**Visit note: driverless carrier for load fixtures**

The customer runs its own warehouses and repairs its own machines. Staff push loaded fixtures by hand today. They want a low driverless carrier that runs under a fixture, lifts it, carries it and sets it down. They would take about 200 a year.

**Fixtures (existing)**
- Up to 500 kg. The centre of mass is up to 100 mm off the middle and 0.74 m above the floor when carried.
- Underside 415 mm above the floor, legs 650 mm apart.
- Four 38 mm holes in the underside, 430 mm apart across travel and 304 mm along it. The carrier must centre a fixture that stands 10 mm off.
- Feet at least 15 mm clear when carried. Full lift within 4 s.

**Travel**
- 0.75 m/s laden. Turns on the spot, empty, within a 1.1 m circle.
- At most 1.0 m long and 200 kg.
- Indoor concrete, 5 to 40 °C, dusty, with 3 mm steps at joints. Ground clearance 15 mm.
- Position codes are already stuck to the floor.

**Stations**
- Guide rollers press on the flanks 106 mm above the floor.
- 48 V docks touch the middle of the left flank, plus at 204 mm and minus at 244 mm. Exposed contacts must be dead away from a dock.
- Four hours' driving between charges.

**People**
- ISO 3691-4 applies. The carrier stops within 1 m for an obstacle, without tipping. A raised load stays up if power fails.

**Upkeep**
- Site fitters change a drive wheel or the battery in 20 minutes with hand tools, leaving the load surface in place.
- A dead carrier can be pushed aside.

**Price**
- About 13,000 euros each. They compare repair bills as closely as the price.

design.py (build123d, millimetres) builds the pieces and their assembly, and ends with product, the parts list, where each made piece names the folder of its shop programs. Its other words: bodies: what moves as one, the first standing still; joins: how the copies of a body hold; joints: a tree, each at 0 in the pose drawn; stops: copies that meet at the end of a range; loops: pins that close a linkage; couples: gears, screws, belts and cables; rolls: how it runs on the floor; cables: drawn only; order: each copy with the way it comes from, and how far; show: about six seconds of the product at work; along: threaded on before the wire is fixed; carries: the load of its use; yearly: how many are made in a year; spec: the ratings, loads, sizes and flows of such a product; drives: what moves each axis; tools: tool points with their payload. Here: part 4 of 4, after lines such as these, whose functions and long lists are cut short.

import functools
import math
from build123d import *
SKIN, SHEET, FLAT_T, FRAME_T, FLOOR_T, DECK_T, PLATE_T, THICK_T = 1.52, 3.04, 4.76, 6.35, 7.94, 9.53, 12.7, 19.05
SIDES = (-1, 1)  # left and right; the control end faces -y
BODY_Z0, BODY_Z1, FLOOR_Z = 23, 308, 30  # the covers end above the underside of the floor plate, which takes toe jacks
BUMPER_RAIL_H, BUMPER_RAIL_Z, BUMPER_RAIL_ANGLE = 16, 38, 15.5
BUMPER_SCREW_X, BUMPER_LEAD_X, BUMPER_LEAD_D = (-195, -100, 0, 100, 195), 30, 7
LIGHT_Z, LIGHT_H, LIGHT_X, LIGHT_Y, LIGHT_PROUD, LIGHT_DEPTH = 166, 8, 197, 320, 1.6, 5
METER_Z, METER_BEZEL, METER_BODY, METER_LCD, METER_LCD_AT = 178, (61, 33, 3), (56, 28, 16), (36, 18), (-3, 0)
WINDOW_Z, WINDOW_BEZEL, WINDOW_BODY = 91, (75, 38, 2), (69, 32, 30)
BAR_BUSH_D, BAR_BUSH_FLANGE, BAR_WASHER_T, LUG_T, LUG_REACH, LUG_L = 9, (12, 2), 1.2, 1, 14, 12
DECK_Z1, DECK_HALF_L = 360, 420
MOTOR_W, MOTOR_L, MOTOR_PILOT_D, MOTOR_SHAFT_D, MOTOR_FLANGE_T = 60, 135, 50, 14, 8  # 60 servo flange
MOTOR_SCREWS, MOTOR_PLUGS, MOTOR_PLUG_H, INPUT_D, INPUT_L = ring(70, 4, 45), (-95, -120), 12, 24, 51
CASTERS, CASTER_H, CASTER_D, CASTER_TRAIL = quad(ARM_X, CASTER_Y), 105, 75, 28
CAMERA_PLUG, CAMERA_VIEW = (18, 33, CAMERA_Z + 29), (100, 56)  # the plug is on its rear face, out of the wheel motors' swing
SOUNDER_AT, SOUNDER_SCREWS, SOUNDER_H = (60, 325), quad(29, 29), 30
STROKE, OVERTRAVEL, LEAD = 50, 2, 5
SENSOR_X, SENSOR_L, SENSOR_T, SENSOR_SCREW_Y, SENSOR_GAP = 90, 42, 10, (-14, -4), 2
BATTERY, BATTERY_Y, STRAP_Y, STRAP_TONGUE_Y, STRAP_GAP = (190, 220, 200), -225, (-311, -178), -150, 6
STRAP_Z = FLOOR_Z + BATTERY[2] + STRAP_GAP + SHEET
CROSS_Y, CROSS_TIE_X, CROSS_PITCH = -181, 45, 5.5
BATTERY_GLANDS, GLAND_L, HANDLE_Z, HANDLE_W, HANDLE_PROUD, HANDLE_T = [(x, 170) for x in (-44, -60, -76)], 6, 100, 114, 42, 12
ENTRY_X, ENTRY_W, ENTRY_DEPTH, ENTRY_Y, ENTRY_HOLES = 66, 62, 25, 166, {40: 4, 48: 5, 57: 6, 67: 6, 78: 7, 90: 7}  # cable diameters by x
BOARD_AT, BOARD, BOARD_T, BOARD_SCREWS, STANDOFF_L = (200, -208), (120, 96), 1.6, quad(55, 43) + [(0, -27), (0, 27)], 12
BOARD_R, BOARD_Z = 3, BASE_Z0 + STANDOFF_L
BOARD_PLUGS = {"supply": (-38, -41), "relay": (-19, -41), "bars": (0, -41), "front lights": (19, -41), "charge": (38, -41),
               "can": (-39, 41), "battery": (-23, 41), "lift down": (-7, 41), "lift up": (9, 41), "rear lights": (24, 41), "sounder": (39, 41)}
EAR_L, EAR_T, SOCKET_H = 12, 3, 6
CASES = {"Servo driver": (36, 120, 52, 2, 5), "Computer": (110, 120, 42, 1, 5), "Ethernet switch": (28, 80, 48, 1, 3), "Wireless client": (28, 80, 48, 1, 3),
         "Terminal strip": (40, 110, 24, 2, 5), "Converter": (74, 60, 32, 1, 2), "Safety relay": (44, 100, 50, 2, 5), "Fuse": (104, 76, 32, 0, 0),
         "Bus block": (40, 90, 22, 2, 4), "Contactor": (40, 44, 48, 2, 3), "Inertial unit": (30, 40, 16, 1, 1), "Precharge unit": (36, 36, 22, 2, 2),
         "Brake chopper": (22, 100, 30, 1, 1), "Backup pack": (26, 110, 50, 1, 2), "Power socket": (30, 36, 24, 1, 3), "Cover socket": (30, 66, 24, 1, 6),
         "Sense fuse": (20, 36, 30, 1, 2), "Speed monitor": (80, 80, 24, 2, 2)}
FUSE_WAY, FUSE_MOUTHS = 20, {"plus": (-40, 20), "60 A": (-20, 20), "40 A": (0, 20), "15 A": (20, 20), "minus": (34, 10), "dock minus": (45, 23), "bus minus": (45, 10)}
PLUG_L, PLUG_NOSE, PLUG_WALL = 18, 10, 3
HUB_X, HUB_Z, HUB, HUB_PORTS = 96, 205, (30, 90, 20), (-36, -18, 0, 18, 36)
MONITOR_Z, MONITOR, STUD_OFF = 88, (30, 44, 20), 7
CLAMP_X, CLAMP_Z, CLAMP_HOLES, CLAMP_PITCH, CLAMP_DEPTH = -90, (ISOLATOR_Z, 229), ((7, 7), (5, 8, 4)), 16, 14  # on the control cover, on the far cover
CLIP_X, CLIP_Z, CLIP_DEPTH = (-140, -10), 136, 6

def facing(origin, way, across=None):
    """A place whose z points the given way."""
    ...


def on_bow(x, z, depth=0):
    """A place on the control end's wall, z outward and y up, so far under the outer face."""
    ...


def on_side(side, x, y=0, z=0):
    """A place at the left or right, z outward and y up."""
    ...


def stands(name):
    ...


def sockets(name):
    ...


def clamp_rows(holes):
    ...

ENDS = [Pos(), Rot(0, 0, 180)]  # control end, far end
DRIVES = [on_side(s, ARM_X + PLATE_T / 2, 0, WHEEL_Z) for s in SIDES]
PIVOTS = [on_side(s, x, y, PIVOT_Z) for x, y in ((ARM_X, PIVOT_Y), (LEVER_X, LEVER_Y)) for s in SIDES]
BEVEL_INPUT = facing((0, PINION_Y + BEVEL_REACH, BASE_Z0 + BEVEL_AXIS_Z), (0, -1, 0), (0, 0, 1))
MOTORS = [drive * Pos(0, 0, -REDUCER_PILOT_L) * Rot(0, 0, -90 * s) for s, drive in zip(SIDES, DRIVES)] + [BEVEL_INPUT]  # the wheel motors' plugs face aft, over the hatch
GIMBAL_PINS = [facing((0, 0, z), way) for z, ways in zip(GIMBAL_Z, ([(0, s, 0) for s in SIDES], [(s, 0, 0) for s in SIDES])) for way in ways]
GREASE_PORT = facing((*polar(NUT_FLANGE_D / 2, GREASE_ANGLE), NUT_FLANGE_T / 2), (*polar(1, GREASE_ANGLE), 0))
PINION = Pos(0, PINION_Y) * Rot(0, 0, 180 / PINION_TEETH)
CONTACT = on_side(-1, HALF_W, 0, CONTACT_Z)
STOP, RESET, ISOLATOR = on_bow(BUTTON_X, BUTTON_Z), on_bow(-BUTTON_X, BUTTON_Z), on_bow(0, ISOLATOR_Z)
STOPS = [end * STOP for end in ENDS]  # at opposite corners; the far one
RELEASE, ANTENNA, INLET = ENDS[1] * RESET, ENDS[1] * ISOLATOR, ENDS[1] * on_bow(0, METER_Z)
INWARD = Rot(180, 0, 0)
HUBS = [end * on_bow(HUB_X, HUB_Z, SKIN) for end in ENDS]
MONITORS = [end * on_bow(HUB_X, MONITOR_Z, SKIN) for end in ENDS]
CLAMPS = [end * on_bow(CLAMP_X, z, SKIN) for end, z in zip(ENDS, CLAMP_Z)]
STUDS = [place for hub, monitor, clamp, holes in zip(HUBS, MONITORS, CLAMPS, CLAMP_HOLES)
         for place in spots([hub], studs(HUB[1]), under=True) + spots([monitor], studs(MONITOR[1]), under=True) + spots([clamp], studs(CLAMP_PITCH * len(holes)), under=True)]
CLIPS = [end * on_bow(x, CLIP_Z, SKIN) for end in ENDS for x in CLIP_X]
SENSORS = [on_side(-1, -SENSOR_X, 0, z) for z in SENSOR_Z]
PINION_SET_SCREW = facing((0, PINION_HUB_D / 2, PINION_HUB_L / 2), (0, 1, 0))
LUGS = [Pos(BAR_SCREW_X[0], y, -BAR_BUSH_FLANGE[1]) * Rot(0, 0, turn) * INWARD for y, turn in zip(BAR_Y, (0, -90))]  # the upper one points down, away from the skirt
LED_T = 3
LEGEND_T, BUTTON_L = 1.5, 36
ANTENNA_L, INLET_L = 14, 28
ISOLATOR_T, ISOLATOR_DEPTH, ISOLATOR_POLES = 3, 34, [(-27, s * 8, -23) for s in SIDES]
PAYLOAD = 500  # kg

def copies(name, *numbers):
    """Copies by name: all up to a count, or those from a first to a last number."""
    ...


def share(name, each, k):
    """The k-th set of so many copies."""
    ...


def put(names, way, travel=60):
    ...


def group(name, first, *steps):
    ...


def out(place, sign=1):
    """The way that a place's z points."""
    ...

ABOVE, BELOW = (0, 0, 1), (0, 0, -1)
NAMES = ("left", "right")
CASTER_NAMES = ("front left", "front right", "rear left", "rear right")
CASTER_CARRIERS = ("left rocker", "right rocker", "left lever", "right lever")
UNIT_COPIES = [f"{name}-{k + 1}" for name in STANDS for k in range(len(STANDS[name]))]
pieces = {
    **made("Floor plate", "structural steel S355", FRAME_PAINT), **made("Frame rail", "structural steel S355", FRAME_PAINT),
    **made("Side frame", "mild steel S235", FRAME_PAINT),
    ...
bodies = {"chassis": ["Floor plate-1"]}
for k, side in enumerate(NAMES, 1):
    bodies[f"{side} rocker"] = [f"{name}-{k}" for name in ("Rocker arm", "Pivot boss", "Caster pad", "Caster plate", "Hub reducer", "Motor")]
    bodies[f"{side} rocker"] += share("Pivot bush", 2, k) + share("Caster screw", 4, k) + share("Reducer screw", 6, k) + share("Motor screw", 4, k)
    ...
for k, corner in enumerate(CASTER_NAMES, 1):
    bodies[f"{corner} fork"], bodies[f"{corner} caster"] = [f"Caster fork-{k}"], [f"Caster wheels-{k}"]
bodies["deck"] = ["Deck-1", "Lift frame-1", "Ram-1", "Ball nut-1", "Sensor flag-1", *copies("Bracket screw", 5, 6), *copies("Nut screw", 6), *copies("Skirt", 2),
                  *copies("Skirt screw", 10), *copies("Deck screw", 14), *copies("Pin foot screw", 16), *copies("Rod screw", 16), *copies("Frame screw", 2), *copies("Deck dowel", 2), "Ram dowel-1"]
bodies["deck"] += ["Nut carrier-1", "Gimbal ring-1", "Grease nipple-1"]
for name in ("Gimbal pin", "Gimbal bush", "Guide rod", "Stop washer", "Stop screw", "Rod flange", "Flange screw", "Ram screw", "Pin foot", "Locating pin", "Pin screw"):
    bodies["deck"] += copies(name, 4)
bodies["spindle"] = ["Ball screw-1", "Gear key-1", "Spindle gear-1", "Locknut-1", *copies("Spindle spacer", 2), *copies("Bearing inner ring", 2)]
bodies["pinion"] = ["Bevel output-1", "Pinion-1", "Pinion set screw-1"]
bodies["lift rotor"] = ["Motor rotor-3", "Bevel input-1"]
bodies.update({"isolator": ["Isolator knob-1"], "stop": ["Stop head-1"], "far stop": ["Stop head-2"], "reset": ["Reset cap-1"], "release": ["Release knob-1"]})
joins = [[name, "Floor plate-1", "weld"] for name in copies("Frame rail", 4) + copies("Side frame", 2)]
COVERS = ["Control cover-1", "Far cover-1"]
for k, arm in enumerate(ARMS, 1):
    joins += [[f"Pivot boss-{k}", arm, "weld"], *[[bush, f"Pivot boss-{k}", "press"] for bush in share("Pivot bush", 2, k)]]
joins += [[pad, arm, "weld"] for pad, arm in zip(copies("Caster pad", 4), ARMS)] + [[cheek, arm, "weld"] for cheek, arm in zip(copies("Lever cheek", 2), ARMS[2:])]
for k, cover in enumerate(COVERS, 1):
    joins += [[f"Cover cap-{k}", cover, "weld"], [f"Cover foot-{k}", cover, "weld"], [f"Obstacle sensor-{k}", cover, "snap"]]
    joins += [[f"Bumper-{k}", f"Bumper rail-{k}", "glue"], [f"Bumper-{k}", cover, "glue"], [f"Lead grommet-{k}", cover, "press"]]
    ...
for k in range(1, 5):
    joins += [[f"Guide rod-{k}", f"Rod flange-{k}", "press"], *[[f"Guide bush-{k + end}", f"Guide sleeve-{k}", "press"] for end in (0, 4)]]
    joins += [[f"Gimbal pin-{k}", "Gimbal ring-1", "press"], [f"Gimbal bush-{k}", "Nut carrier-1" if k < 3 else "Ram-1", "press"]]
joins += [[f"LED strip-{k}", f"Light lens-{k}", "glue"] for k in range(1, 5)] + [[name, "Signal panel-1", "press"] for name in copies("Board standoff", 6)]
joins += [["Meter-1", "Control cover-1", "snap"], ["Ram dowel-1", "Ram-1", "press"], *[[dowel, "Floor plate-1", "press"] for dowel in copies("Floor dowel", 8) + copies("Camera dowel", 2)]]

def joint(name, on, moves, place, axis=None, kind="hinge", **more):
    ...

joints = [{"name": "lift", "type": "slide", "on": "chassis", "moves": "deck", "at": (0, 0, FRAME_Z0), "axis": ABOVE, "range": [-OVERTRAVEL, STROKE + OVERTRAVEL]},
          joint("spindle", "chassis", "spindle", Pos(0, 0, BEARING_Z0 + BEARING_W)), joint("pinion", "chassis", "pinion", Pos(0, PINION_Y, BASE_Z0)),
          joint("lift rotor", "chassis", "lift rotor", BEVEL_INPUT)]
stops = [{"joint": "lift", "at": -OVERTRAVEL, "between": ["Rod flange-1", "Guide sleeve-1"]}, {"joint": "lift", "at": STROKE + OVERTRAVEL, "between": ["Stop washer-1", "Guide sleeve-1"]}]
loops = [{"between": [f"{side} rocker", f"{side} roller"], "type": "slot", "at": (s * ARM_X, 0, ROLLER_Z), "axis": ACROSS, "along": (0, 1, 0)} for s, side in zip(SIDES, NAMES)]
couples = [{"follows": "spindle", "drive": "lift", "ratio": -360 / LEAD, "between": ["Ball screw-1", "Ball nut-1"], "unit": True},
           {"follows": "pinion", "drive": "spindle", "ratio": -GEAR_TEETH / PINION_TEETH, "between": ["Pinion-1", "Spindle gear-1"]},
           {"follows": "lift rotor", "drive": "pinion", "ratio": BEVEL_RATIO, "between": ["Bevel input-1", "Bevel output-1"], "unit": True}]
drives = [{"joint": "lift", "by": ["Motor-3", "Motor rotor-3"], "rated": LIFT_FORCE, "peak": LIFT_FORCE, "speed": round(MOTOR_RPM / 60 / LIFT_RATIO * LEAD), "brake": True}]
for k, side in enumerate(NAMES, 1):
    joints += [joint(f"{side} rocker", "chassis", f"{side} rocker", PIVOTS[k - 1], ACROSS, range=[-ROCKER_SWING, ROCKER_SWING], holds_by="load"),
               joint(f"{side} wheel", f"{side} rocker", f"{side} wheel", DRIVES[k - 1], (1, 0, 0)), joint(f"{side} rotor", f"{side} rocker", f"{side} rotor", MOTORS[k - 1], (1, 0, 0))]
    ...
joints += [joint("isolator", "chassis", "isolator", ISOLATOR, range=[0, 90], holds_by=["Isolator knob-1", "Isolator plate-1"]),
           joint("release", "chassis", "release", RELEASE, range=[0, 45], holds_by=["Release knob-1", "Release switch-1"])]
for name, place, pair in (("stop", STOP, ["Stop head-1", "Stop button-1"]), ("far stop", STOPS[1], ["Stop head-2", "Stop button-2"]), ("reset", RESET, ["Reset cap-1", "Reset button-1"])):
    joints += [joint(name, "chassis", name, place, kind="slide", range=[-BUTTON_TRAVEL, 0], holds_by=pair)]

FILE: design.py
for corner, carrier, (x, y) in zip(CASTER_NAMES, CASTER_CARRIERS, CASTERS):
    joints += [joint(f"{corner} swivel", carrier, f"{corner} fork", Pos(x, y, CASTER_H - 15)),
               joint(f"{corner} caster", f"{corner} fork", f"{corner} caster", on_side(1, x, y + CASTER_TRAIL, CASTER_D / 2))]


def caster_steps(k):
    return [put([f"Caster plate-{k}", f"Caster fork-{k}", f"Caster wheels-{k}"], BELOW), put(share("Caster screw", 4, k), BELOW, 120)]


def pivot_steps(k):
    """Bushes, then the pin with its outer seat, then the inner seat."""
    way, back = out(PIVOTS[k - 1]), out(PIVOTS[k - 1], -1)
    return [put(f"Pivot bush-{2 * k - 1}", way), put(f"Pivot bush-{2 * k}", back),
            group(f"pin {k}", f"Pivot seat-{2 * k - 1}", put(f"Pivot pin-{k}", way, 100), put(f"Pivot set screw-{2 * k - 1}", ABOVE)), put(f"@pin {k}", way, 120),
            put(f"Pivot seat-{2 * k}", back), put(f"Pivot set screw-{2 * k}", ABOVE, 80)]


def rocker_steps(k):
    """The lever's roller slides into the rocker's fork on the bench, and the two go onto their dowels together."""
    way, back = out(DRIVES[k - 1]), out(DRIVES[k - 1], -1)
    lever = group(f"lever {k}", f"Caster lever-{k}", put(f"Pivot boss-{k + 2}", way), put(f"Caster pad-{k + 2}", BELOW, 100), put(f"Lever cheek-{k}", back),
                  *pivot_steps(k + 2), *caster_steps(k + 2), put([f"Roller stud-{k}", f"Roller ring-{k}"], way), put(f"Roller nut-{k}", back))
    return [group(f"rocker {k}", f"Rocker arm-{k}", put(f"Pivot boss-{k}", way), put(f"Caster pad-{k}", BELOW, 100), *pivot_steps(k), *caster_steps(k),
                  put([f"Hub reducer-{k}", f"Sun shaft-{k}", f"Wheel hub-{k}"], way, 100), put(share("Reducer screw", 6, k), back),
                  put([f"Motor-{k}", f"Motor rotor-{k}"], back, 80), put(share("Motor screw", 4, k), back, 160), lever, put(f"@lever {k}", (0, 1, 0), 120)),
            put(f"@rocker {k}", ABOVE, 300)]


def wheel_steps(k):
    """Through the side frame's arch. The tread is injection moulded onto its primed rim; "poured" stands for that"""
    way = out(DRIVES[k - 1])
    return [group(f"wheel {k}", f"Wheel rim-{k}", {"put": [f"Tyre-{k}"], "in_place": "poured"}), put(f"@wheel {k}", way, 100), put(share("Wheel screw", 8, k), way, 100)]


def unit_steps(*names):
    return [put(list(names), ABOVE, 80), put([screw for name in names for screw in share("Unit screw", 2, UNIT_COPIES.index(name) + 1)], ABOVE, 80)]


def pillar_steps(*numbers):
    return [put([f"Cover pillar-{k}" for k in numbers], ABOVE), put([f"Pillar screw-{k}" for k in numbers], BELOW)]


def cover_steps(k, plugs, *controls):
    """The cover's leads reach their sockets while it still stands 110 off, and a hand reaches in at the flank: the plugs go in first."""
    end = ENDS[k - 1]
    way, back = out(end * on_bow(0, 0)), out(end * on_bow(0, 0), -1)
    fittings = list(enumerate([f"Cover hub-{k}", f"Edge monitor-{k}", ("Isolator clamp-1", "Trunk clamp-1")[k - 1]], 3 * k - 2))
    steps = [put(f"Cover cap-{k}", ABOVE), put(f"Cover foot-{k}", back, 150), *[put(share("Hub stud", 2, n), out(STUDS[2 * n - 1]), 150) for n, _ in fittings], put(f"Bumper rail-{k}", way)]
    steps += [put(screw, out(end * on_bow(x, 0), -1), 150) for screw, x in zip(share("Bumper screw", 5, k), BUMPER_SCREW_X)]
    for s, lens, strip in zip(SIDES, share("Light lens", 2, k), share("LED strip", 2, k)):
        corner = out(end * facing((0, 0, 0), (s, -0.8, 0)))
        steps += [put(lens, corner), put(strip, [-v for v in corner], 150)]
    steps += [put(f"Lead grommet-{k}", out(end * on_bow(BUMPER_LEAD_X, 0), -1), 150), put(f"Bumper-{k}", way, 120), put(f"Obstacle sensor-{k}", way)]
    steps += [put(names, out(STUDS[2 * n - 1]), 150) for n, name in fittings for names in (name, share("Hub nut", 2, n))] + [put(share("Lead clip", 2, k), back, 150)]
    return [group(f"cover {k}", COVERS[k - 1], *steps, *controls), put(plugs, way, 100), put(f"@cover {k}", way, 200)]


def button_steps(place, legend, parts, nut):
    return [put(legend, out(place))] * bool(legend) + [put(parts, out(place), 80), put(nut, out(place, -1), 120)]


def guide_steps(k):
    return [group(f"sleeve {k}", f"Guide sleeve-{k}", put(f"Guide bush-{k}", BELOW), put(f"Guide bush-{k + 4}", ABOVE)), put(f"@sleeve {k}", ABOVE, 260),
            put(share("Sleeve screw", 4, k), ABOVE, 180), group(f"rod {k}", f"Guide rod-{k}", put(f"Rod flange-{k}", ABOVE), put(f"Flange screw-{k}", ABOVE)),
            put(f"@rod {k}", ABOVE, 300)]


def gimbal_steps():
    """Carrier and ram get their bushes, go into the ring from its two ends, and are pinned there before the nut goes in."""
    radial = lambda name, *numbers: [put(f"{name}-{k}", out(GIMBAL_PINS[k - 1])) for k in numbers]
    return [group("gimbal", "Gimbal ring-1", group("carrier", "Nut carrier-1", *radial("Gimbal bush", 1, 2)), put("@carrier", BELOW), *radial("Gimbal pin", 1, 2),
                  group("ram", "Ram-1", put("Ram dowel-1", ABOVE), *radial("Gimbal bush", 3, 4)), put("@ram", ABOVE), *radial("Gimbal pin", 3, 4)), put("@gimbal", ABOVE, 120)]


def chock_steps(k, way):
    return [group(f"chock {k}", f"Battery chock-{k}", put(f"Battery pad-{k}", BELOW)), put(f"@chock {k}", way, 250), put(share("Chock screw", 2, k), ABOVE, 250)]


LEFT, RIGHT = (-1, 0, 0), (1, 0, 0)
# All screws in metal go in with medium thread locker.
# In service, wheels, battery and lift motor come out behind their covers, casters from below, and the electrics from under the top covers.
# The lift still runs with the deck off. On a stand, four screws drop the camera with the floor's hatch. That bares the wheel motors' plugs and screws,
# and either motor slides 72 inward and comes out downward; deck, lift and harness stay in place.
order = [
    {"put": ["Floor plate-1"]}, put(copies("Frame rail", 4), ABOVE), put(copies("Side frame", 2), ABOVE, 160), put(copies("Floor dowel", 8), ABOVE, 250),
    put(copies("Camera dowel", 2), BELOW), *rocker_steps(1), *rocker_steps(2), put(copies("Seat screw", 16), ABOVE, 250),
    put(copies("Wheel guard", 2), ABOVE, 250), put(copies("Guard screw", 4), ABOVE, 250),
    put("Sounder-1", ABOVE, 250), put(copies("Sounder screw", 4), ABOVE, 250), *unit_steps("Converter-1"),
    put(copies("Cover keeper", 4), ABOVE, 250), put(copies("Keeper screw", 4), ABOVE, 250), *chock_steps(2, ABOVE),
    group("lift", "Lift base-1", put(copies("Base dowel", 2), BELOW), put("Bearing housing-1", ABOVE),
          *[put([f"Bearing outer ring-{k}", f"Bearing inner ring-{k}"], ABOVE) for k in (1, 2)], put("Bearing cap-1", ABOVE), put(copies("Housing screw", 4), ABOVE),
          put(["Bevel gearbox-1", "Bevel input-1", "Bevel output-1"], BELOW, 100), put(copies("Gearbox screw", 4), ABOVE),
          put("Pinion-1", ABOVE), put("Pinion set screw-1", out(PINION * PINION_SET_SCREW), 80),
          group("spindle", ["Ball screw-1", "Ball nut-1"], *gimbal_steps(), put(copies("Nut screw", 6), BELOW, 120), put("Grease nipple-1", out(GREASE_PORT)),
                put("Gear key-1", RIGHT), put("Spindle gear-1", BELOW, 100), put("Spindle spacer-1", BELOW, 80)),
          put("@spindle", ABOVE, 120), put("Spindle spacer-2", BELOW, 80), put("Locknut-1", BELOW, 80),
          put("Gear hood-1", LEFT, 80), put("Gear hood-2", RIGHT, 80), put(copies("Hood screw", 4), ABOVE, 180),
          *[step for k in range(1, 5) for step in guide_steps(k)],
          put(copies("Stop washer", 4), BELOW), put(copies("Stop screw", 4), BELOW),
          group("switches", "Sensor bracket-1", put(copies("Limit switch", 2), LEFT), put(copies("Switch screw", 4), LEFT)),
          put("@switches", ABOVE, 180), put(copies("Bracket screw", 4), ABOVE, 180), *unit_steps("Inertial unit-1"), put(copies("Hoisting eye", 4), ABOVE, 180)),
    put("@lift", ABOVE, 250), put(copies("Base screw", 8), ABOVE, 200),
    put(copies("Cable tray", 2), ABOVE, 180), put(copies("Tray screw", 6), ABOVE, 180),
    group("power", "Power panel-1", *unit_steps("Sense fuse-1", "Bus block-1", *copies("Contactor", 2), "Precharge unit-1", *copies("Power socket", 2)), *pillar_steps(1, 5)), put("@power", ABOVE, 200),
    group("signals", "Signal panel-1", put(copies("Board standoff", 6), BELOW), put("IO board-1", ABOVE), put(copies("Board screw", 6), ABOVE),
          *unit_steps("Safety relay-1", "Cover socket-1"), *pillar_steps(2, 6)), put("@signals", ABOVE, 200),
    group("drivers", "Driver panel-1", *unit_steps("Bus block-2", *copies("Servo driver", 3), "Computer-1", "Ethernet switch-1", "Wireless client-1", "Terminal strip-1"),
          *unit_steps("Brake chopper-1", "Backup pack-1", "Cover socket-2"),
          *pillar_steps(3, 4, 7, 8), put(copies("Cable entry", 2), (0, -1, 0))), put("@drivers", ABOVE, 200), put(copies("Panel screw", 6), ABOVE, 200),
    group("strap", "Battery strap-1", *unit_steps("Fuse-1", "Speed monitor-1")), put("@strap", ABOVE, 200), put(copies("Strap screw", 4), ABOVE, 200),
    {"put": copies("Power tie", 2) + copies("Signal tie", 2) + copies("Cross tie", 2), "in_place": "tied"},
    group("frame", "Lift frame-1", put(copies("Deck dowel", 2), ABOVE), put("Sensor flag-1", BELOW), put(copies("Bracket screw", 5, 6), BELOW, 130)),
    put("@frame", ABOVE, 140), put(copies("Frame screw", 2), ABOVE), put(copies("Rod screw", 16), ABOVE),
    *wheel_steps(1), *wheel_steps(2),
    group("camera", "Camera bracket-1", put("Camera-1", (0, 1, 0), 100), put(copies("Camera screw", 4), ABOVE)), put("@camera", BELOW, 130), put(copies("Hatch screw", 4), BELOW),
    put(["Motor-3", "Motor rotor-3"], out(BEVEL_INPUT, -1), 300), put(share("Motor screw", 4, 3), out(BEVEL_INPUT, -1), 300),
    put("Battery-1", (0, -1, 0), 320), *chock_steps(1, (0, -1, 0)), put("Power plug-1", (0, -1, 0), 100),
    *[{"put": [f"Top cover-{k}"], "path": [[0, 0, 16], [s * 300, 0, 0]]} for k, s in enumerate(SIDES, 1)], put(copies("Pillar screw", 9, 16), ABOVE),
    put("Left panel-1", LEFT), put(share("Side screw", 4, 1) + copies("Dock screw", 2), LEFT), put("Right panel-1", RIGHT), put(share("Side screw", 4, 2), RIGHT),
    group("contacts", "Contact block-1", put(copies("Contact bar", 2), LEFT), put(copies("Bar bush", 4), RIGHT), put(copies("Bar screw", 4), LEFT),
          put(copies("Bar lug", 2), RIGHT), put(copies("Bar washer", 4), RIGHT), put(copies("Bar nut", 4), RIGHT)),
    put("@contacts", LEFT), put(copies("Contact screw", 4), LEFT),
    *cover_steps(1, ["Power plug-2", "Cover plug-1"], put(["Meter-1", "Meter display-1", *copies("Meter key", 2)], out(ISOLATOR)),
                 put("Isolator body-1", out(ISOLATOR, -1), 150), put(["Isolator plate-1", "Isolator knob-1"], out(ISOLATOR)),
                 put(copies("Isolator screw", 4), out(ISOLATOR)), *button_steps(STOP, "Stop disc-1", ["Stop button-1", "Stop head-1"], "Button nut-1"),
                 *button_steps(RESET, "Reset legend-1", ["Reset button-1", "Reset cap-1"], "Button nut-2")),
    *cover_steps(2, ["Cover plug-2"], *button_steps(STOPS[1], "Stop disc-2", ["Stop button-2", "Stop head-2"], "Button nut-3"),
                 *button_steps(RELEASE, "Release legend-1", ["Release switch-1", "Release knob-1"], "Button nut-4"),
                 *button_steps(ANTENNA, None, "Antenna-1", "Button nut-5"), *button_steps(INLET, None, "Charging inlet-1", "Button nut-6")),
    *[step for k, way in enumerate((LEFT, RIGHT), 1) for step in (put(f"Rub strip-{k}", way), put(share("Strip screw", 8, k), way))],
    group("deck", "Deck-1",
          *[step for k in range(1, 5) for step in (group(f"locator {k}", f"Pin foot-{k}", put(f"Locating pin-{k}", ABOVE), put(f"Pin screw-{k}", BELOW)), put(f"@locator {k}", ABOVE))],
          put(copies("Pin foot screw", 16), BELOW), put(copies("Skirt", 2), BELOW), put(copies("Skirt screw", 10), BELOW, 120)),
    put("@deck", ABOVE, 150), put(copies("Deck screw", 14) + copies("Ram screw", 4), ABOVE, 80),
]


# ================================================================ wiring
BEND = 3.4  # a cable's bend radius, in diameters
RED, DARK, ORANGE, GREEN, VIOLET, YELLOW, PALE = (f"{colour} plastic" for colour in ("red", "black", "orange", "green", "#6a3d9a", "yellow", "grey"))


def socket(name, k, copy=1):
    return stands(name)[copy - 1] * Pos(*sockets(name)[k], CASES[name][2] + SOCKET_H)


def board_plug(name):
    return Pos(*BOARD_AT, BOARD_Z + BOARD_T) * Pos(*BOARD_PLUGS[name])

def fuse_mouth(name):
    across, high = FUSE_MOUTHS[name]
    return stands("Fuse")[0] * facing((across, CASES["Fuse"][1] / 2 - 4, high), (0, 1, 0))


def over_strap(lane):
    """A lead's corners on the battery strap, from left to right; the seven lanes count from the front."""
    return [(s * (CROSS_TIE_X + 17), CROSS_Y + (lane - 3) * CROSS_PITCH, STRAP_Z + 2) for s in SIDES]


def battery_lead(k):
    """Plus, minus, CAN."""
    return facing((BATTERY_GLANDS[k][0], BATTERY_Y - BATTERY[1] / 2 - GLAND_L, FLOOR_Z + BATTERY_GLANDS[k][1]), (0, -1, 0))


def isolator_pole(k):
    return ISOLATOR * facing(ISOLATOR_POLES[k], LEFT)


def charge_lug(k):
    """The lower bar is plus, the upper one minus."""
    return CONTACT * LUGS[k] * Pos(LUG_REACH, 0, LUG_L)


def plug(name, k, copy=1):
    """One of the three glands of the plug in that socket."""
    width, length, height, *_ = CASES[name]
    return stands(name)[copy - 1] * facing((-width / 2 - PLUG_L, (k - 1) * length / 3, height / 2), (-1, 0, 0))


def hub_port(end, side, k):
    return HUBS[end] * facing((side * (HUB[0] / 2 + SOCKET_H), HUB_PORTS[k], -HUB[2] / 2), (side, 0, 0))


def monitor_port(end, side):
    return MONITORS[end] * facing((side * (MONITOR[0] / 2 + SOCKET_H), 0, -MONITOR[2] / 2), (side, 0, 0))


def clamped(end, row):
    """A lead's corners on both sides of the clamp of an end cover, toward its plug."""
    return [(CLAMPS[end] * Pos(x, clamp_rows(CLAMP_HOLES[end])[row], -CLAMP_DEPTH)).position for x in (24, -26)]


def clipped(end, row):
    """A lead's corners in the two clips of an end cover, from the hub outward; row: the lower or the upper one."""
    return [(clip * Pos(0, SIDES[row] * 2.5, -CLIP_DEPTH)).position for clip in CLIPS[2 * end:2 * end + 2][::-1]]


def button_lead(place):
    return place * facing((0, -10, LEGEND_T + 8 - BUTTON_L), (0, -1, 0))


def motor_plug(copy, k):
    return MOTORS[copy - 1] * facing((0, MOTOR_W / 2 + MOTOR_PLUG_H, MOTOR_PLUGS[k]), (0, 1, 0))


def rear_of(place, length):
    return place * Pos(0, 0, -length) * INWARD


def behind(end, x, z, depth):
    """The back of a fitting on an end cover."""
    return ENDS[end] * on_bow(x, z, depth) * INWARD


def led_pad(end, x):
    return behind(end, x, LIGHT_Z, LIGHT_DEPTH + LED_T)


def switch_lead(k):
    return SENSORS[k] * facing((SENSOR_L / 2, 0, SENSOR_T / 2), (1, 0, 0))


def cable(d, finish, start, end, corners, rides=None):
    """Runs straight from corner to corner and is bent round each. rides: the body that carries its start and first bend."""
    points = [start.position, *map(Vector, corners), end.position]
    ways = [(b - a).normalized() for a, b in zip(points, points[1:])]
    run = [(points[0], ways[0])]
    for corner, before, after in zip(points[1:], ways, ways[1:]):
        half = math.radians(before.get_angle(after)) / 2
        tangent, rise = BEND * d * math.tan(half), BEND * d * (1 / math.cos(half) - 1)
        run += [(corner - before * tangent, before), (corner + (after - before).normalized() * rise, (before + after).normalized()), (corner + after * tangent, after)]
    run.append((points[-1], -Plane(end).z_dir))
    rounded = lambda vector, digits: [round(v, digits) for v in vector]
    return {"d": d, "finish": finish, "through": [[rides if rides and k < 4 else "chassis", rounded(at, 2), rounded(way, 3)] for k, (at, way) in enumerate(run)]}


# Supply rails
#   Standing bus, 48 V, 60 A: Battery - Power plug-1 - Fuse (60 A) - Power plug-2 - Isolator - Bus block-1, in 10 mm2. It feeds Meter (1 A), Precharge unit (2 A) and Converter (5 A).
#   Dock, 48 V, 30 A: Contact bars (lower plus) - Contactor-2 - Fuse (40 A), in 6 mm2. It joins on the battery's side of the Isolator: switched off, the vehicle is dead on the dock too.
#     The IO board closes Contactor-2 once it reads the charger's voltage on the bars, and reports a welded contact if they stay live when it has opened it.
#     That voltage is tapped at Contactor-2 by a short 2.5 mm2 link to the Sense fuse (1 A) beside it; the thin lead begins behind the fuse.
#   Hand charging, 48 V, 10 A: Charging inlet - Cover plug-2 - Fuse (15 A), in 2 x 1.5 mm2. It wakes a pack that has cut itself off. Its pilot contacts keep the drives off while a plug is in.
#   Drive bus, 48 V, 30 A rated, 60 A peak: Bus block-1 - Contactor-1 - Bus block-2 in 10 mm2, 2 x 2.5 mm2 to each Servo driver (20 A), and the Brake chopper (20 A).
#     The Precharge unit bridges Contactor-1 for a second before it closes: 1.1 A into the drivers' 3 mF.
#   Control, 24 V, 5 A (3.9 A used): Converter - Terminal strip - Computer, Ethernet switch, Wireless client, Safety relay, IO board, Backup pack and each Servo driver's logic,
#     in 2 x 0.75 mm2. The Safety relay feeds Speed monitor, Edge monitors and Obstacle sensors. Encoders and CAN stay alive through a stop.
#   Logic, 3.3 V, 0.5 A: made on the IO board.
# Battery, dock, precharge and main leads are single cores; all others are sheathed, with both poles in one cable.
# What drives or reads what
#   Left wheel (Motor-1): Servo driver-1; lift (Motor-3): Servo driver-2; right wheel (Motor-2): Servo driver-3.
#     Each has an orange 4 x 1.5 mm2 cable for its phases (10 A rated, 30 A peak; the lift's are limited to 5.2 A), and a green one for encoder (5 V) and brake (24 V, 0.4 A).
#     The wheels' drivers pass their encoders' signals on to the Speed monitor, by two thin green leads.
#   CAN, violet: Computer - Servo driver-2 - Servo driver-1 - Servo driver-3 - Safety relay - IO board, which ends the bus; a spur reads the Battery's charge, current and temperature.
#   Camera: Computer, by Ethernet with its power. Inertial unit: Computer, by USB. Wireless client: Computer, through the Ethernet switch; Antenna, by coax through Cover plug-2.
#   IO board inputs: both Limit switches, the bars' voltage, the Safety relay's state. Outputs: front and rear LED strips, Sounder, Contactor-2.
#     Its leads end in JST XH plugs: five ways for the bars (minus on 1, plus on 5), four for CAN (4 empty), three for the Limit switches, two for the rest (24 V on 1).
# Safety circuit, yellow
#   Safety relay inputs, 20 of 24. On two channels each: both Stop buttons, both Edge monitors (each reads the 8k2 strip of its Bumper, and trips on a short or a break),
#     both Obstacle sensors, the Release switch and the Charging inlet's pilot. On one: the Reset button, Contactor-1's mirror contact and both sensors' warning outputs.
#     The Speed monitor is on its system bus.
#   Its outputs, 6 of 8: stop ramp, STO A, STO B and the 24 V that lifts the brakes, looped through all three Servo drivers; Contactor-1; the Precharge unit. It doesn't reset on a welded contact.
#   Fields: the Speed monitor chooses both sensors' field by measured speed and direction, through Cover socket-1 and on to Cover socket-2. The trailing sensor is always muted.
#     To 0.84 m/s: 0.9 m, with a warning field of 1.8 m that slows the vehicle to 0.3 m/s. To 0.3 m/s: 0.2 m, as wide as the body, to pass between a rack's legs.
#     Turning on the spot: both ends, to 560 from the centre. Under 0.05 m/s, and only to dock or lift: muted, with the Sounder on; the vehicle then stands within a Bumper's stroke.
#   An obstacle: the motors brake on a ramp of 0.6 m/s2 into Battery and Brake chopper, and hold the vehicle (SS2); it stands in 0.72 m from 0.84 m/s. It may back away or lift meanwhile.
#   A Stop button, Bumper, the Release switch or the inlet's pilot: the same ramp; at standstill, or after 1.6 s, torque off, brakes on and Contactor-1 out (SS1), until the Reset button is pressed.
#   The brakes so close only on standing wheels, and are tried against their motors at each start. They stop the vehicle alone only if power fails or the Speed monitor sees the ramp missed:
#     laden, in 0.5 m at a friction of 0.3.
#   Brake release, 24 V, 0.8 A: Backup pack - Release switch - third contact of Stop button-2 - of Stop button-1 - second mirror contact of Contactor-1 - Servo driver-1 - Servo driver-3.
#     It lifts both wheel brakes only while the key is held, both Stop buttons are out and the drive bus is off, which it is only after a stop. It needs no Battery.
# The fittings of an end cover meet in its Cover hub. What leaves the cover is held high up, by the hub's gland or a clamp, and is just long enough to set the cover 110 off:
# hanging limp it stays 110 above the floor, 35 above the casters' wheels.
cables = [
    # Battery, fuses, isolator and the standing bus
    cable(7, RED, battery_lead(0), plug("Power socket", 2), [(-44, -367, 200), (-166, -397, 187)]),
    cable(7, DARK, battery_lead(1), plug("Power socket", 1), [(-60, -363, 200), (-154, -385, 187)]),
    cable(4, VIOLET, battery_lead(2), plug("Power socket", 0), [(-76, -354, 200), (-142, -373, 187)]),
    cable(7, RED, socket("Power socket", 2), fuse_mouth("plus"), [(-166, -320, 226), (-93, -298, 259)]),
    cable(7, DARK, socket("Power socket", 1), fuse_mouth("minus"), [(-154, -320, 214), (-149, -310, 228), (-95, -224, 249)]),
    cable(7, RED, fuse_mouth("60 A"), socket("Power socket", 1, 2), [(-86, -278, 259), (-216, -320, 239)]),
    cable(7, RED, isolator_pole(0), plug("Power socket", 0, 2), [*clamped(0, 0), (-131, -398, 113), (-204, -373, 187)]),
    cable(7, RED, isolator_pole(1), plug("Power socket", 1, 2), [*clamped(0, 1), (-179, -400, 116), (-216, -371, 187)]),
    cable(7, RED, socket("Power socket", 0, 2), socket("Bus block", 0), [(-204, -320, 231), (-165, -259, 226)]),
    cable(7, DARK, fuse_mouth("bus minus"), socket("Bus block", 6), [(-145, -213, 249)]),
    cable(4, DARK, socket("Bus block", 4), socket("Cover socket", 5), [(-145, -259, 213), (-96, -206, 244), *over_strap(0), (96, -217, 246), (150, -320, 232)]),
    # Charging
    cable(6, RED, charge_lug(0), socket("Contactor", 2, 2), [(-234, 22, 204), (-234, -26, 188), (-234, -101, 188), (-250, -251, 282)]),
    cable(6, RED, socket("Contactor", 0, 2), fuse_mouth("40 A"), [(-250, -281, 245), (-206, -258, 259)]),
    cable(6, DARK, charge_lug(1), fuse_mouth("dock minus"), [(-248, 36, 230), (-227, -37, 188), (-227, -109, 188), (-195, -169, 214), (-97, -213, 262)]),
    cable(4, PALE, socket("Contactor", 3, 2), board_plug("charge"), [(-230, -281, 254), (-151, -219, 283), *over_strap(1), (129, -209, 256), (238, -249, 194)]),
    cable(4, RED, socket("Contactor", 4, 2), socket("Sense fuse", 0), [(-230, -266, 243), (-198, -271, 243)]),
    cable(4, PALE, socket("Sense fuse", 1), board_plug("bars"), [(-198, -253, 221), (-127, -200, 257), *over_strap(2), (140, -208, 259), (200, -249, 210)]),
    cable(5, DARK, rear_of(INLET, INLET_L), plug("Cover socket", 1, 2), [(0, 368, 178), *clamped(1, 0), (137, 401, 95), (178, 375, 187)]),
    cable(5, DARK, socket("Cover socket", 0, 2), fuse_mouth("15 A"),
          [(150, 320, 221), (18, 237, 259), (-213, 110, 188), (-213, -96, 188), (-184, -182, 245), (-113, -238, 259)]),
    # Precharge, main contactor and drive bus
    cable(7, RED, socket("Bus block", 2), socket("Contactor", 0), [(-165, -214, 218), (-250, -209, 276)]),
    cable(4, RED, socket("Bus block", 1), socket("Precharge unit", 0), [(-165, -236, 219), (-201, -215, 219), (-207, -195, 219)]),
    cable(4, RED, socket("Precharge unit", 2), socket("Contactor", 4), [(-189, -195, 218), (-230, -194, 270)]),
    cable(7, RED, socket("Contactor", 2), socket("Bus block", 0, 2), [(-250, -179, 255), (-241, -141, 255), (-241, -102, 188), (-241, 96, 188), (-234, 206, 243)]),
    cable(7, DARK, socket("Bus block", 7), socket("Bus block", 4, 2), [(-145, -191, 244), (-220, -113, 188), (-220, 95, 188), (-214, 206, 243)]),
    cable(7, DARK, socket("Bus block", 6, 2), socket("Servo driver", 0), [(-214, 251, 215), (-161, 207, 306)]),
    cable(7, DARK, socket("Bus block", 5, 2), socket("Servo driver", 0, 2), [(-214, 229, 267), (-94, 207, 267)]),
    cable(7, DARK, socket("Bus block", 1, 2), socket("Servo driver", 0, 3), [(-234, 229, 229), (-206, 218, 229), (-25, 212, 261), (76, 207, 261)]),
    cable(5, DARK, socket("Bus block", 7, 2), socket("Brake chopper", 0), [(-214, 274, 230), (-256, 240, 230)]),
    # Motors: phases, then encoder and brake
    cable(7, ORANGE, motor_plug(1, 0), socket("Servo driver", 1),
          [(-83, 70, 80), (-90, 112, 58), (-90, ENTRY_Y, 58), (-90, ENTRY_Y, 206), (-161, 231, 283)], rides="left rocker"),
    cable(6, GREEN, motor_plug(1, 1), socket("Servo driver", 2),
          [(-58, 70, 80), (-67, 112, 58), (-67, ENTRY_Y, 58), (-67, ENTRY_Y, 201), (-134, 224, 264), (-161, 255, 247)], rides="left rocker"),
    cable(7, ORANGE, motor_plug(3, 0), socket("Servo driver", 1, 2), [(-78, 235, 125), (-78, ENTRY_Y, 125), (-78, ENTRY_Y, 251), (-94, 231, 262)]),
    cable(6, GREEN, motor_plug(3, 1), socket("Servo driver", 2, 2),
          [(-55, 260, 125), (-69, 235, 117), (-57, ENTRY_Y, 135), (-57, ENTRY_Y, 274), (-94, 255, 285)]),
    cable(7, ORANGE, motor_plug(2, 0), socket("Servo driver", 1, 3),
          [(83, 70, 80), (90, 112, 58), (90, ENTRY_Y, 58), (90, ENTRY_Y, 247), (76, 231, 264)], rides="right rocker"),
    cable(6, GREEN, motor_plug(2, 1), socket("Servo driver", 2, 3),
          [(58, 70, 80), (67, 112, 58), (67, ENTRY_Y, 58), (67, ENTRY_Y, 267), (76, 255, 254)], rides="right rocker"),
    cable(4, GREEN, socket("Servo driver", 7), socket("Speed monitor", 3),
          [(-143, 255, 270), (115, 176, 280), (224, 98, 193), (224, -98, 193), (133, -201, 280), (72, -244, 284)]),
    cable(4, GREEN, socket("Servo driver", 8, 3), socket("Speed monitor", 1),
          [(94, 279, 249), (138, 156, 257), (218, 98, 193), (218, -98, 193), (47, -234, 289), (32, -244, 278)]),
    # 24 V
    cable(4, DARK, socket("Bus block", 3), socket("Converter", 0),
          [(-165, -191, 225), (-207, -112, 188), (-207, 91, 188), (-171, 135, 236), (-40, ENTRY_Y, 267), (-40, ENTRY_Y, 150), (-60, 312, 77)]),
    cable(5, DARK, socket("Converter", 1), socket("Terminal strip", 0), [(-60, 338, 85), (29, 230, 92), (48, ENTRY_Y, 150), (48, ENTRY_Y, 189), (85, 143, 235), (222, 188, 224)]),
    cable(4, DARK, socket("Terminal strip", 4), socket("Computer", 4), [(222, 276, 240), (0, 303, 240)]),
    cable(4, DARK, socket("Terminal strip", 8), socket("Ethernet switch", 2), [(242, 254, 220), (150, 266, 250)]),
    cable(4, DARK, socket("Terminal strip", 7), socket("Wireless client", 1), [(242, 232, 213), (188, 240, 261)]),
    cable(4, DARK, socket("Terminal strip", 3), socket("Servo driver", 5, 3), [(222, 254, 224), (152, 207, 261), (94, 207, 261)]),
    cable(4, DARK, socket("Terminal strip", 2), socket("Servo driver", 5, 2), [(222, 232, 225), (153, 207, 267), (-76, 207, 267)]),
    cable(4, DARK, socket("Terminal strip", 1), socket("Servo driver", 5), [(222, 210, 216), (156, 207, 272), (-143, 207, 272)]),
    cable(4, DARK, socket("Terminal strip", 9), socket("Backup pack", 0), [(242, 276, 216), (144, 249, 265), (-147, 249, 265), (-188, 232, 241)]),
    cable(4, DARK, socket("Terminal strip", 6), socket("Safety relay", 0), [(242, 210, 236), (236, 101, 188), (236, -95, 188), (220, -260, 247), (235, -292, 247)]),
    cable(4, DARK, socket("Terminal strip", 5), board_plug("supply"), [(242, 188, 235), (212, 137, 188), (212, -130, 188), (204, -151, 195), (162, -249, 200)]),
    # Ethernet, antenna, USB and CAN
    cable(5, PALE, socket("Computer", 2), socket("Ethernet switch", 1), [(0, 255, 261), (150, 240, 256)]),
    cable(5, PALE, socket("Ethernet switch", 0), socket("Wireless client", 0), [(150, 214, 248), (188, 214, 248)]),
    cable(4, DARK, socket("Wireless client", 2), socket("Cover socket", 3, 2), [(188, 266, 261), (183, 320, 213)]),
    cable(4, DARK, rear_of(ANTENNA, ANTENNA_L), plug("Cover socket", 0, 2), [(0, 393, 245), *clamped(1, 2), (108, 370, 145), (131, 375, 138), (156, 366, 187)]),
    cable(6, PALE, facing(CAMERA_PLUG, RIGHT), socket("Computer", 1), [(49, 33, 129), (62, 43, 120), (60, 143, 49), (57, ENTRY_Y, 60), (57, ENTRY_Y, 195), (0, 231, 271)]),
    cable(4, PALE, socket("Computer", 0), socket("Inertial unit", 0), [(0, 207, 240), (-108, 0, 220)]),
    cable(4, VIOLET, socket("Computer", 3), socket("Servo driver", 3, 2), [(0, 279, 237), (-94, 279, 251)]),
    cable(4, VIOLET, socket("Servo driver", 4, 2), socket("Servo driver", 3), [(-94, 303, 249), (-161, 279, 249)]),
    cable(4, VIOLET, socket("Servo driver", 4), socket("Servo driver", 4, 3), [(-161, 303, 240), (-134, 296, 262), (76, 303, 246)]),
    cable(4, VIOLET, socket("Servo driver", 3, 3), socket("Safety relay", 6),
          [(76, 279, 247), (90, 209, 281), (207, 116, 188), (207, -121, 188), (209, -233, 255), (215, -270, 241)]),
    cable(4, VIOLET, socket("Safety relay", 8), board_plug("can"), [(175, -270, 260), (161, -167, 217)]),
    cable(4, VIOLET, socket("Power socket", 0), board_plug("battery"), [(-142, -320, 219), (-120, -204, 220), (-108, -160, 246), *over_strap(6), (177, -167, 259)]),
    # Safety circuit and brake release
    cable(6, YELLOW, socket("Cover socket", 1), socket("Safety relay", 7), [(194, -320, 236), (194, -294, 255), (195, -270, 245)]),
    cable(6, YELLOW, socket("Cover socket", 4, 2), socket("Safety relay", 1), [(194, 320, 218), (223, 267, 250), (230, 132, 188), (230, -105, 188), (215, -292, 288)]),
    cable(4, YELLOW, socket("Contactor", 5), socket("Safety relay", 9), [(-230, -179, 239), (-183, -183, 264), *over_strap(4), (107, -193, 269), (155, -270, 242)]),
    cable(4, YELLOW, socket("Precharge unit", 3), socket("Safety relay", 4), [(-189, -177, 240), *over_strap(3), (127, -208, 265), (155, -292, 243)]),
    cable(4, YELLOW, socket("Safety relay", 2), board_plug("relay"), [(195, -292, 251), (181, -249, 234)]),
    cable(5, YELLOW, socket("Safety relay", 5), socket("Servo driver", 6, 3), [(235, -270, 253), (214, -212, 271), (223, -101, 188), (223, 102, 188), (94, 231, 259)]),
    cable(5, YELLOW, socket("Servo driver", 7, 3), socket("Servo driver", 7, 2), [(94, 255, 265), (-76, 255, 265)]),
    cable(5, YELLOW, socket("Servo driver", 6, 2), socket("Servo driver", 6), [(-76, 231, 243), (-91, 231, 255), (-143, 231, 255)]),
    cable(4, DARK, socket("Backup pack", 1), socket("Cover socket", 1, 2), [(-188, 258, 247), (109, 294, 247), (162, 320, 216)]),
    cable(5, YELLOW, socket("Cover socket", 2, 2), socket("Cover socket", 2),
          [(172, 320, 237), (222, 241, 258), (239, 99, 192), (239, -128, 192), (181, -255, 258), (184, -320, 225)]),
    cable(4, YELLOW, socket("Cover socket", 4), socket("Contactor", 3), [(162, -320, 217), (149, -302, 234), (87, -184, 243), *over_strap(5)[::-1], (-201, -190, 253), (-230, -209, 240)]),
    cable(4, YELLOW, socket("Contactor", 1), socket("Servo driver", 9), [(-250, -194, 245), (-234, -147, 253), (-210, -98, 193), (-210, 98, 193), (-165, 234, 282), (-143, 303, 261)]),
    cable(4, YELLOW, socket("Speed monitor", 0), socket("Cover socket", 3), [(32, -270, 289), (172, -320, 236)]),
    cable(5, YELLOW, socket("Speed monitor", 2), socket("Safety relay", 3), [(72, -270, 297), (175, -292, 245)]),
    cable(4, YELLOW, socket("Servo driver", 9, 3), socket("Servo driver", 8), [(94, 303, 256), (-87, 303, 256), (-143, 279, 247)]),
    # Limit switches, lights and sounder
    cable(4, PALE, switch_lead(0), board_plug("lift down"), [(85, -95, 228), (193, -167, 197)]),
    cable(4, PALE, switch_lead(1), board_plug("lift up"), [(85, -31, 292), (174, -100, 233), (209, -167, 194)]),
    cable(4, PALE, socket("Cover socket", 0), board_plug("front lights"), [(206, -320, 218), (221, -292, 241), (219, -249, 230)]),
    cable(4, PALE, socket("Cover socket", 5, 2), board_plug("rear lights"), [(205, 320, 222), (205, 123, 205), (217, 93, 188), (217, -95, 188), (224, -167, 203)]),
    cable(4, PALE, Pos(*SOUNDER_AT, FLOOR_Z + SOUNDER_H), board_plug("sounder"),
          [(60, 325, 71), (40, ENTRY_Y, 130), (40, ENTRY_Y, 208), (243, 122, 217), (242, 104, 188), (242, -126, 188), (239, -167, 207)]),
    # On the control cover
    cable(8, DARK, hub_port(0, 1, 4), plug("Cover socket", 1), [(155, -400, 241), (121, -342, 210), (116, -386, 158), (178, -398, 187)]),
    cable(4, YELLOW, hub_port(0, 1, 3), button_lead(STOPS[0]), [(124, -404, 223), (190, -375, 231)]),
    cable(4, YELLOW, hub_port(0, -1, 2), button_lead(RESET), [(67, -411, 205), (8, -418, 138), *clipped(0, 1), (-150, -401, 138), (-190, -375, 181)]),
    cable(4, YELLOW, hub_port(0, 1, 0), monitor_port(0, 1), [(130, -404, 169), (130, -404, 88)]),
    cable(4, YELLOW, monitor_port(0, -1), behind(0, BUMPER_LEAD_X, BUMPER_RAIL_Z, -SHEET), [(66, -411, 88), (34, -410, 46), (30, -419, 38)]),
    cable(5, YELLOW, hub_port(0, -1, 0), behind(0, 0, WINDOW_Z, WINDOW_BODY[2]), [(63, -412, 169), (10, -375, 105), (0, -384, 91)]),
    cable(4, PALE, hub_port(0, 1, 2), led_pad(0, LIGHT_X + 8), [(124, -404, 205), (181, -374, 172), (200, -381, 166)]),
    cable(4, PALE, hub_port(0, -1, 1), led_pad(0, -LIGHT_X - 8), [(67, -411, 187), (9, -418, 134), *clipped(0, 0), (-150, -401, 134), (-198, -374, 166)]),
    cable(4, DARK, hub_port(0, -1, 3), behind(0, 0, METER_Z, METER_BODY[2]), [(68, -411, 223), (0, -391, 178)]),
    # On the far cover
    cable(8, DARK, hub_port(1, -1, 4), plug("Cover socket", 2, 2), [(-66, 411, 241), (-5, 406, 236), *clamped(1, 1), (161, 369, 78), (200, 393, 187)]),
    cable(4, YELLOW, hub_port(1, 1, 3), button_lead(STOPS[1]), [(-130, 403, 223), (-190, 375, 231)]),
    cable(4, YELLOW, hub_port(1, -1, 2), button_lead(RELEASE), [(-67, 411, 205), (2, 418, 138), *clipped(1, 1), (150, 401, 138), (190, 375, 180)]),
    cable(4, YELLOW, hub_port(1, -1, 3), INLET * facing((9, 0, 7 - INLET_L), RIGHT), [(-67, 411, 223), (-15, 404, 178)]),
    cable(4, YELLOW, hub_port(1, 1, 0), monitor_port(1, 1), [(-130, 404, 169), (-130, 404, 88)]),
    cable(4, YELLOW, monitor_port(1, -1), behind(1, BUMPER_LEAD_X, BUMPER_RAIL_Z, -SHEET), [(-66, 411, 88), (-34, 410, 46), (-30, 419, 38)]),
    cable(5, YELLOW, hub_port(1, -1, 0), behind(1, 0, WINDOW_Z, WINDOW_BODY[2]), [(-63, 412, 169), (-10, 375, 105), (0, 384, 91)]),
    cable(4, PALE, hub_port(1, 1, 2), led_pad(1, LIGHT_X + 8), [(-124, 404, 205), (-198, 374, 166)]),
    cable(4, PALE, hub_port(1, -1, 1), led_pad(1, -LIGHT_X - 8), [(-67, 411, 187), (1, 418, 134), *clipped(1, 0), (150, 401, 134), (198, 374, 166)]),
]

product = {
    "name": "Under-riding lifting AGV",
    "yearly": 200,
    "pieces": pieces, "bodies": bodies, "joins": joins, "joints": joints, "stops": stops, "loops": loops, "couples": couples, "drives": drives, "cables": cables, "order": order,
    "rolls": {"along": [0, -1, 0], "wheels": [[f"{side} wheel", f"Tyre-{k}"] for k, side in enumerate(NAMES, 1)]
              + [[f"{corner} caster", f"Caster wheels-{k}"] for k, corner in enumerate(CASTER_NAMES, 1)]},
    "tools": [{"on": "Deck-1", "at": [0, 0, DECK_Z1], "payload_kg": PAYLOAD}],
    "carries": [{"on": copies("Locating pin", 4), "newtons": round(9.81 * PAYLOAD)}],
    "show": [{"move": {"roll": 400}, "seconds": 1}, {"move": {"lift": STROKE}, "seconds": 3}, {"move": {"roll": 0, "lift": 0}, "seconds": 3}],
    "spec": {"grams": 165000, "volts": 48, "watts": 1300},
}
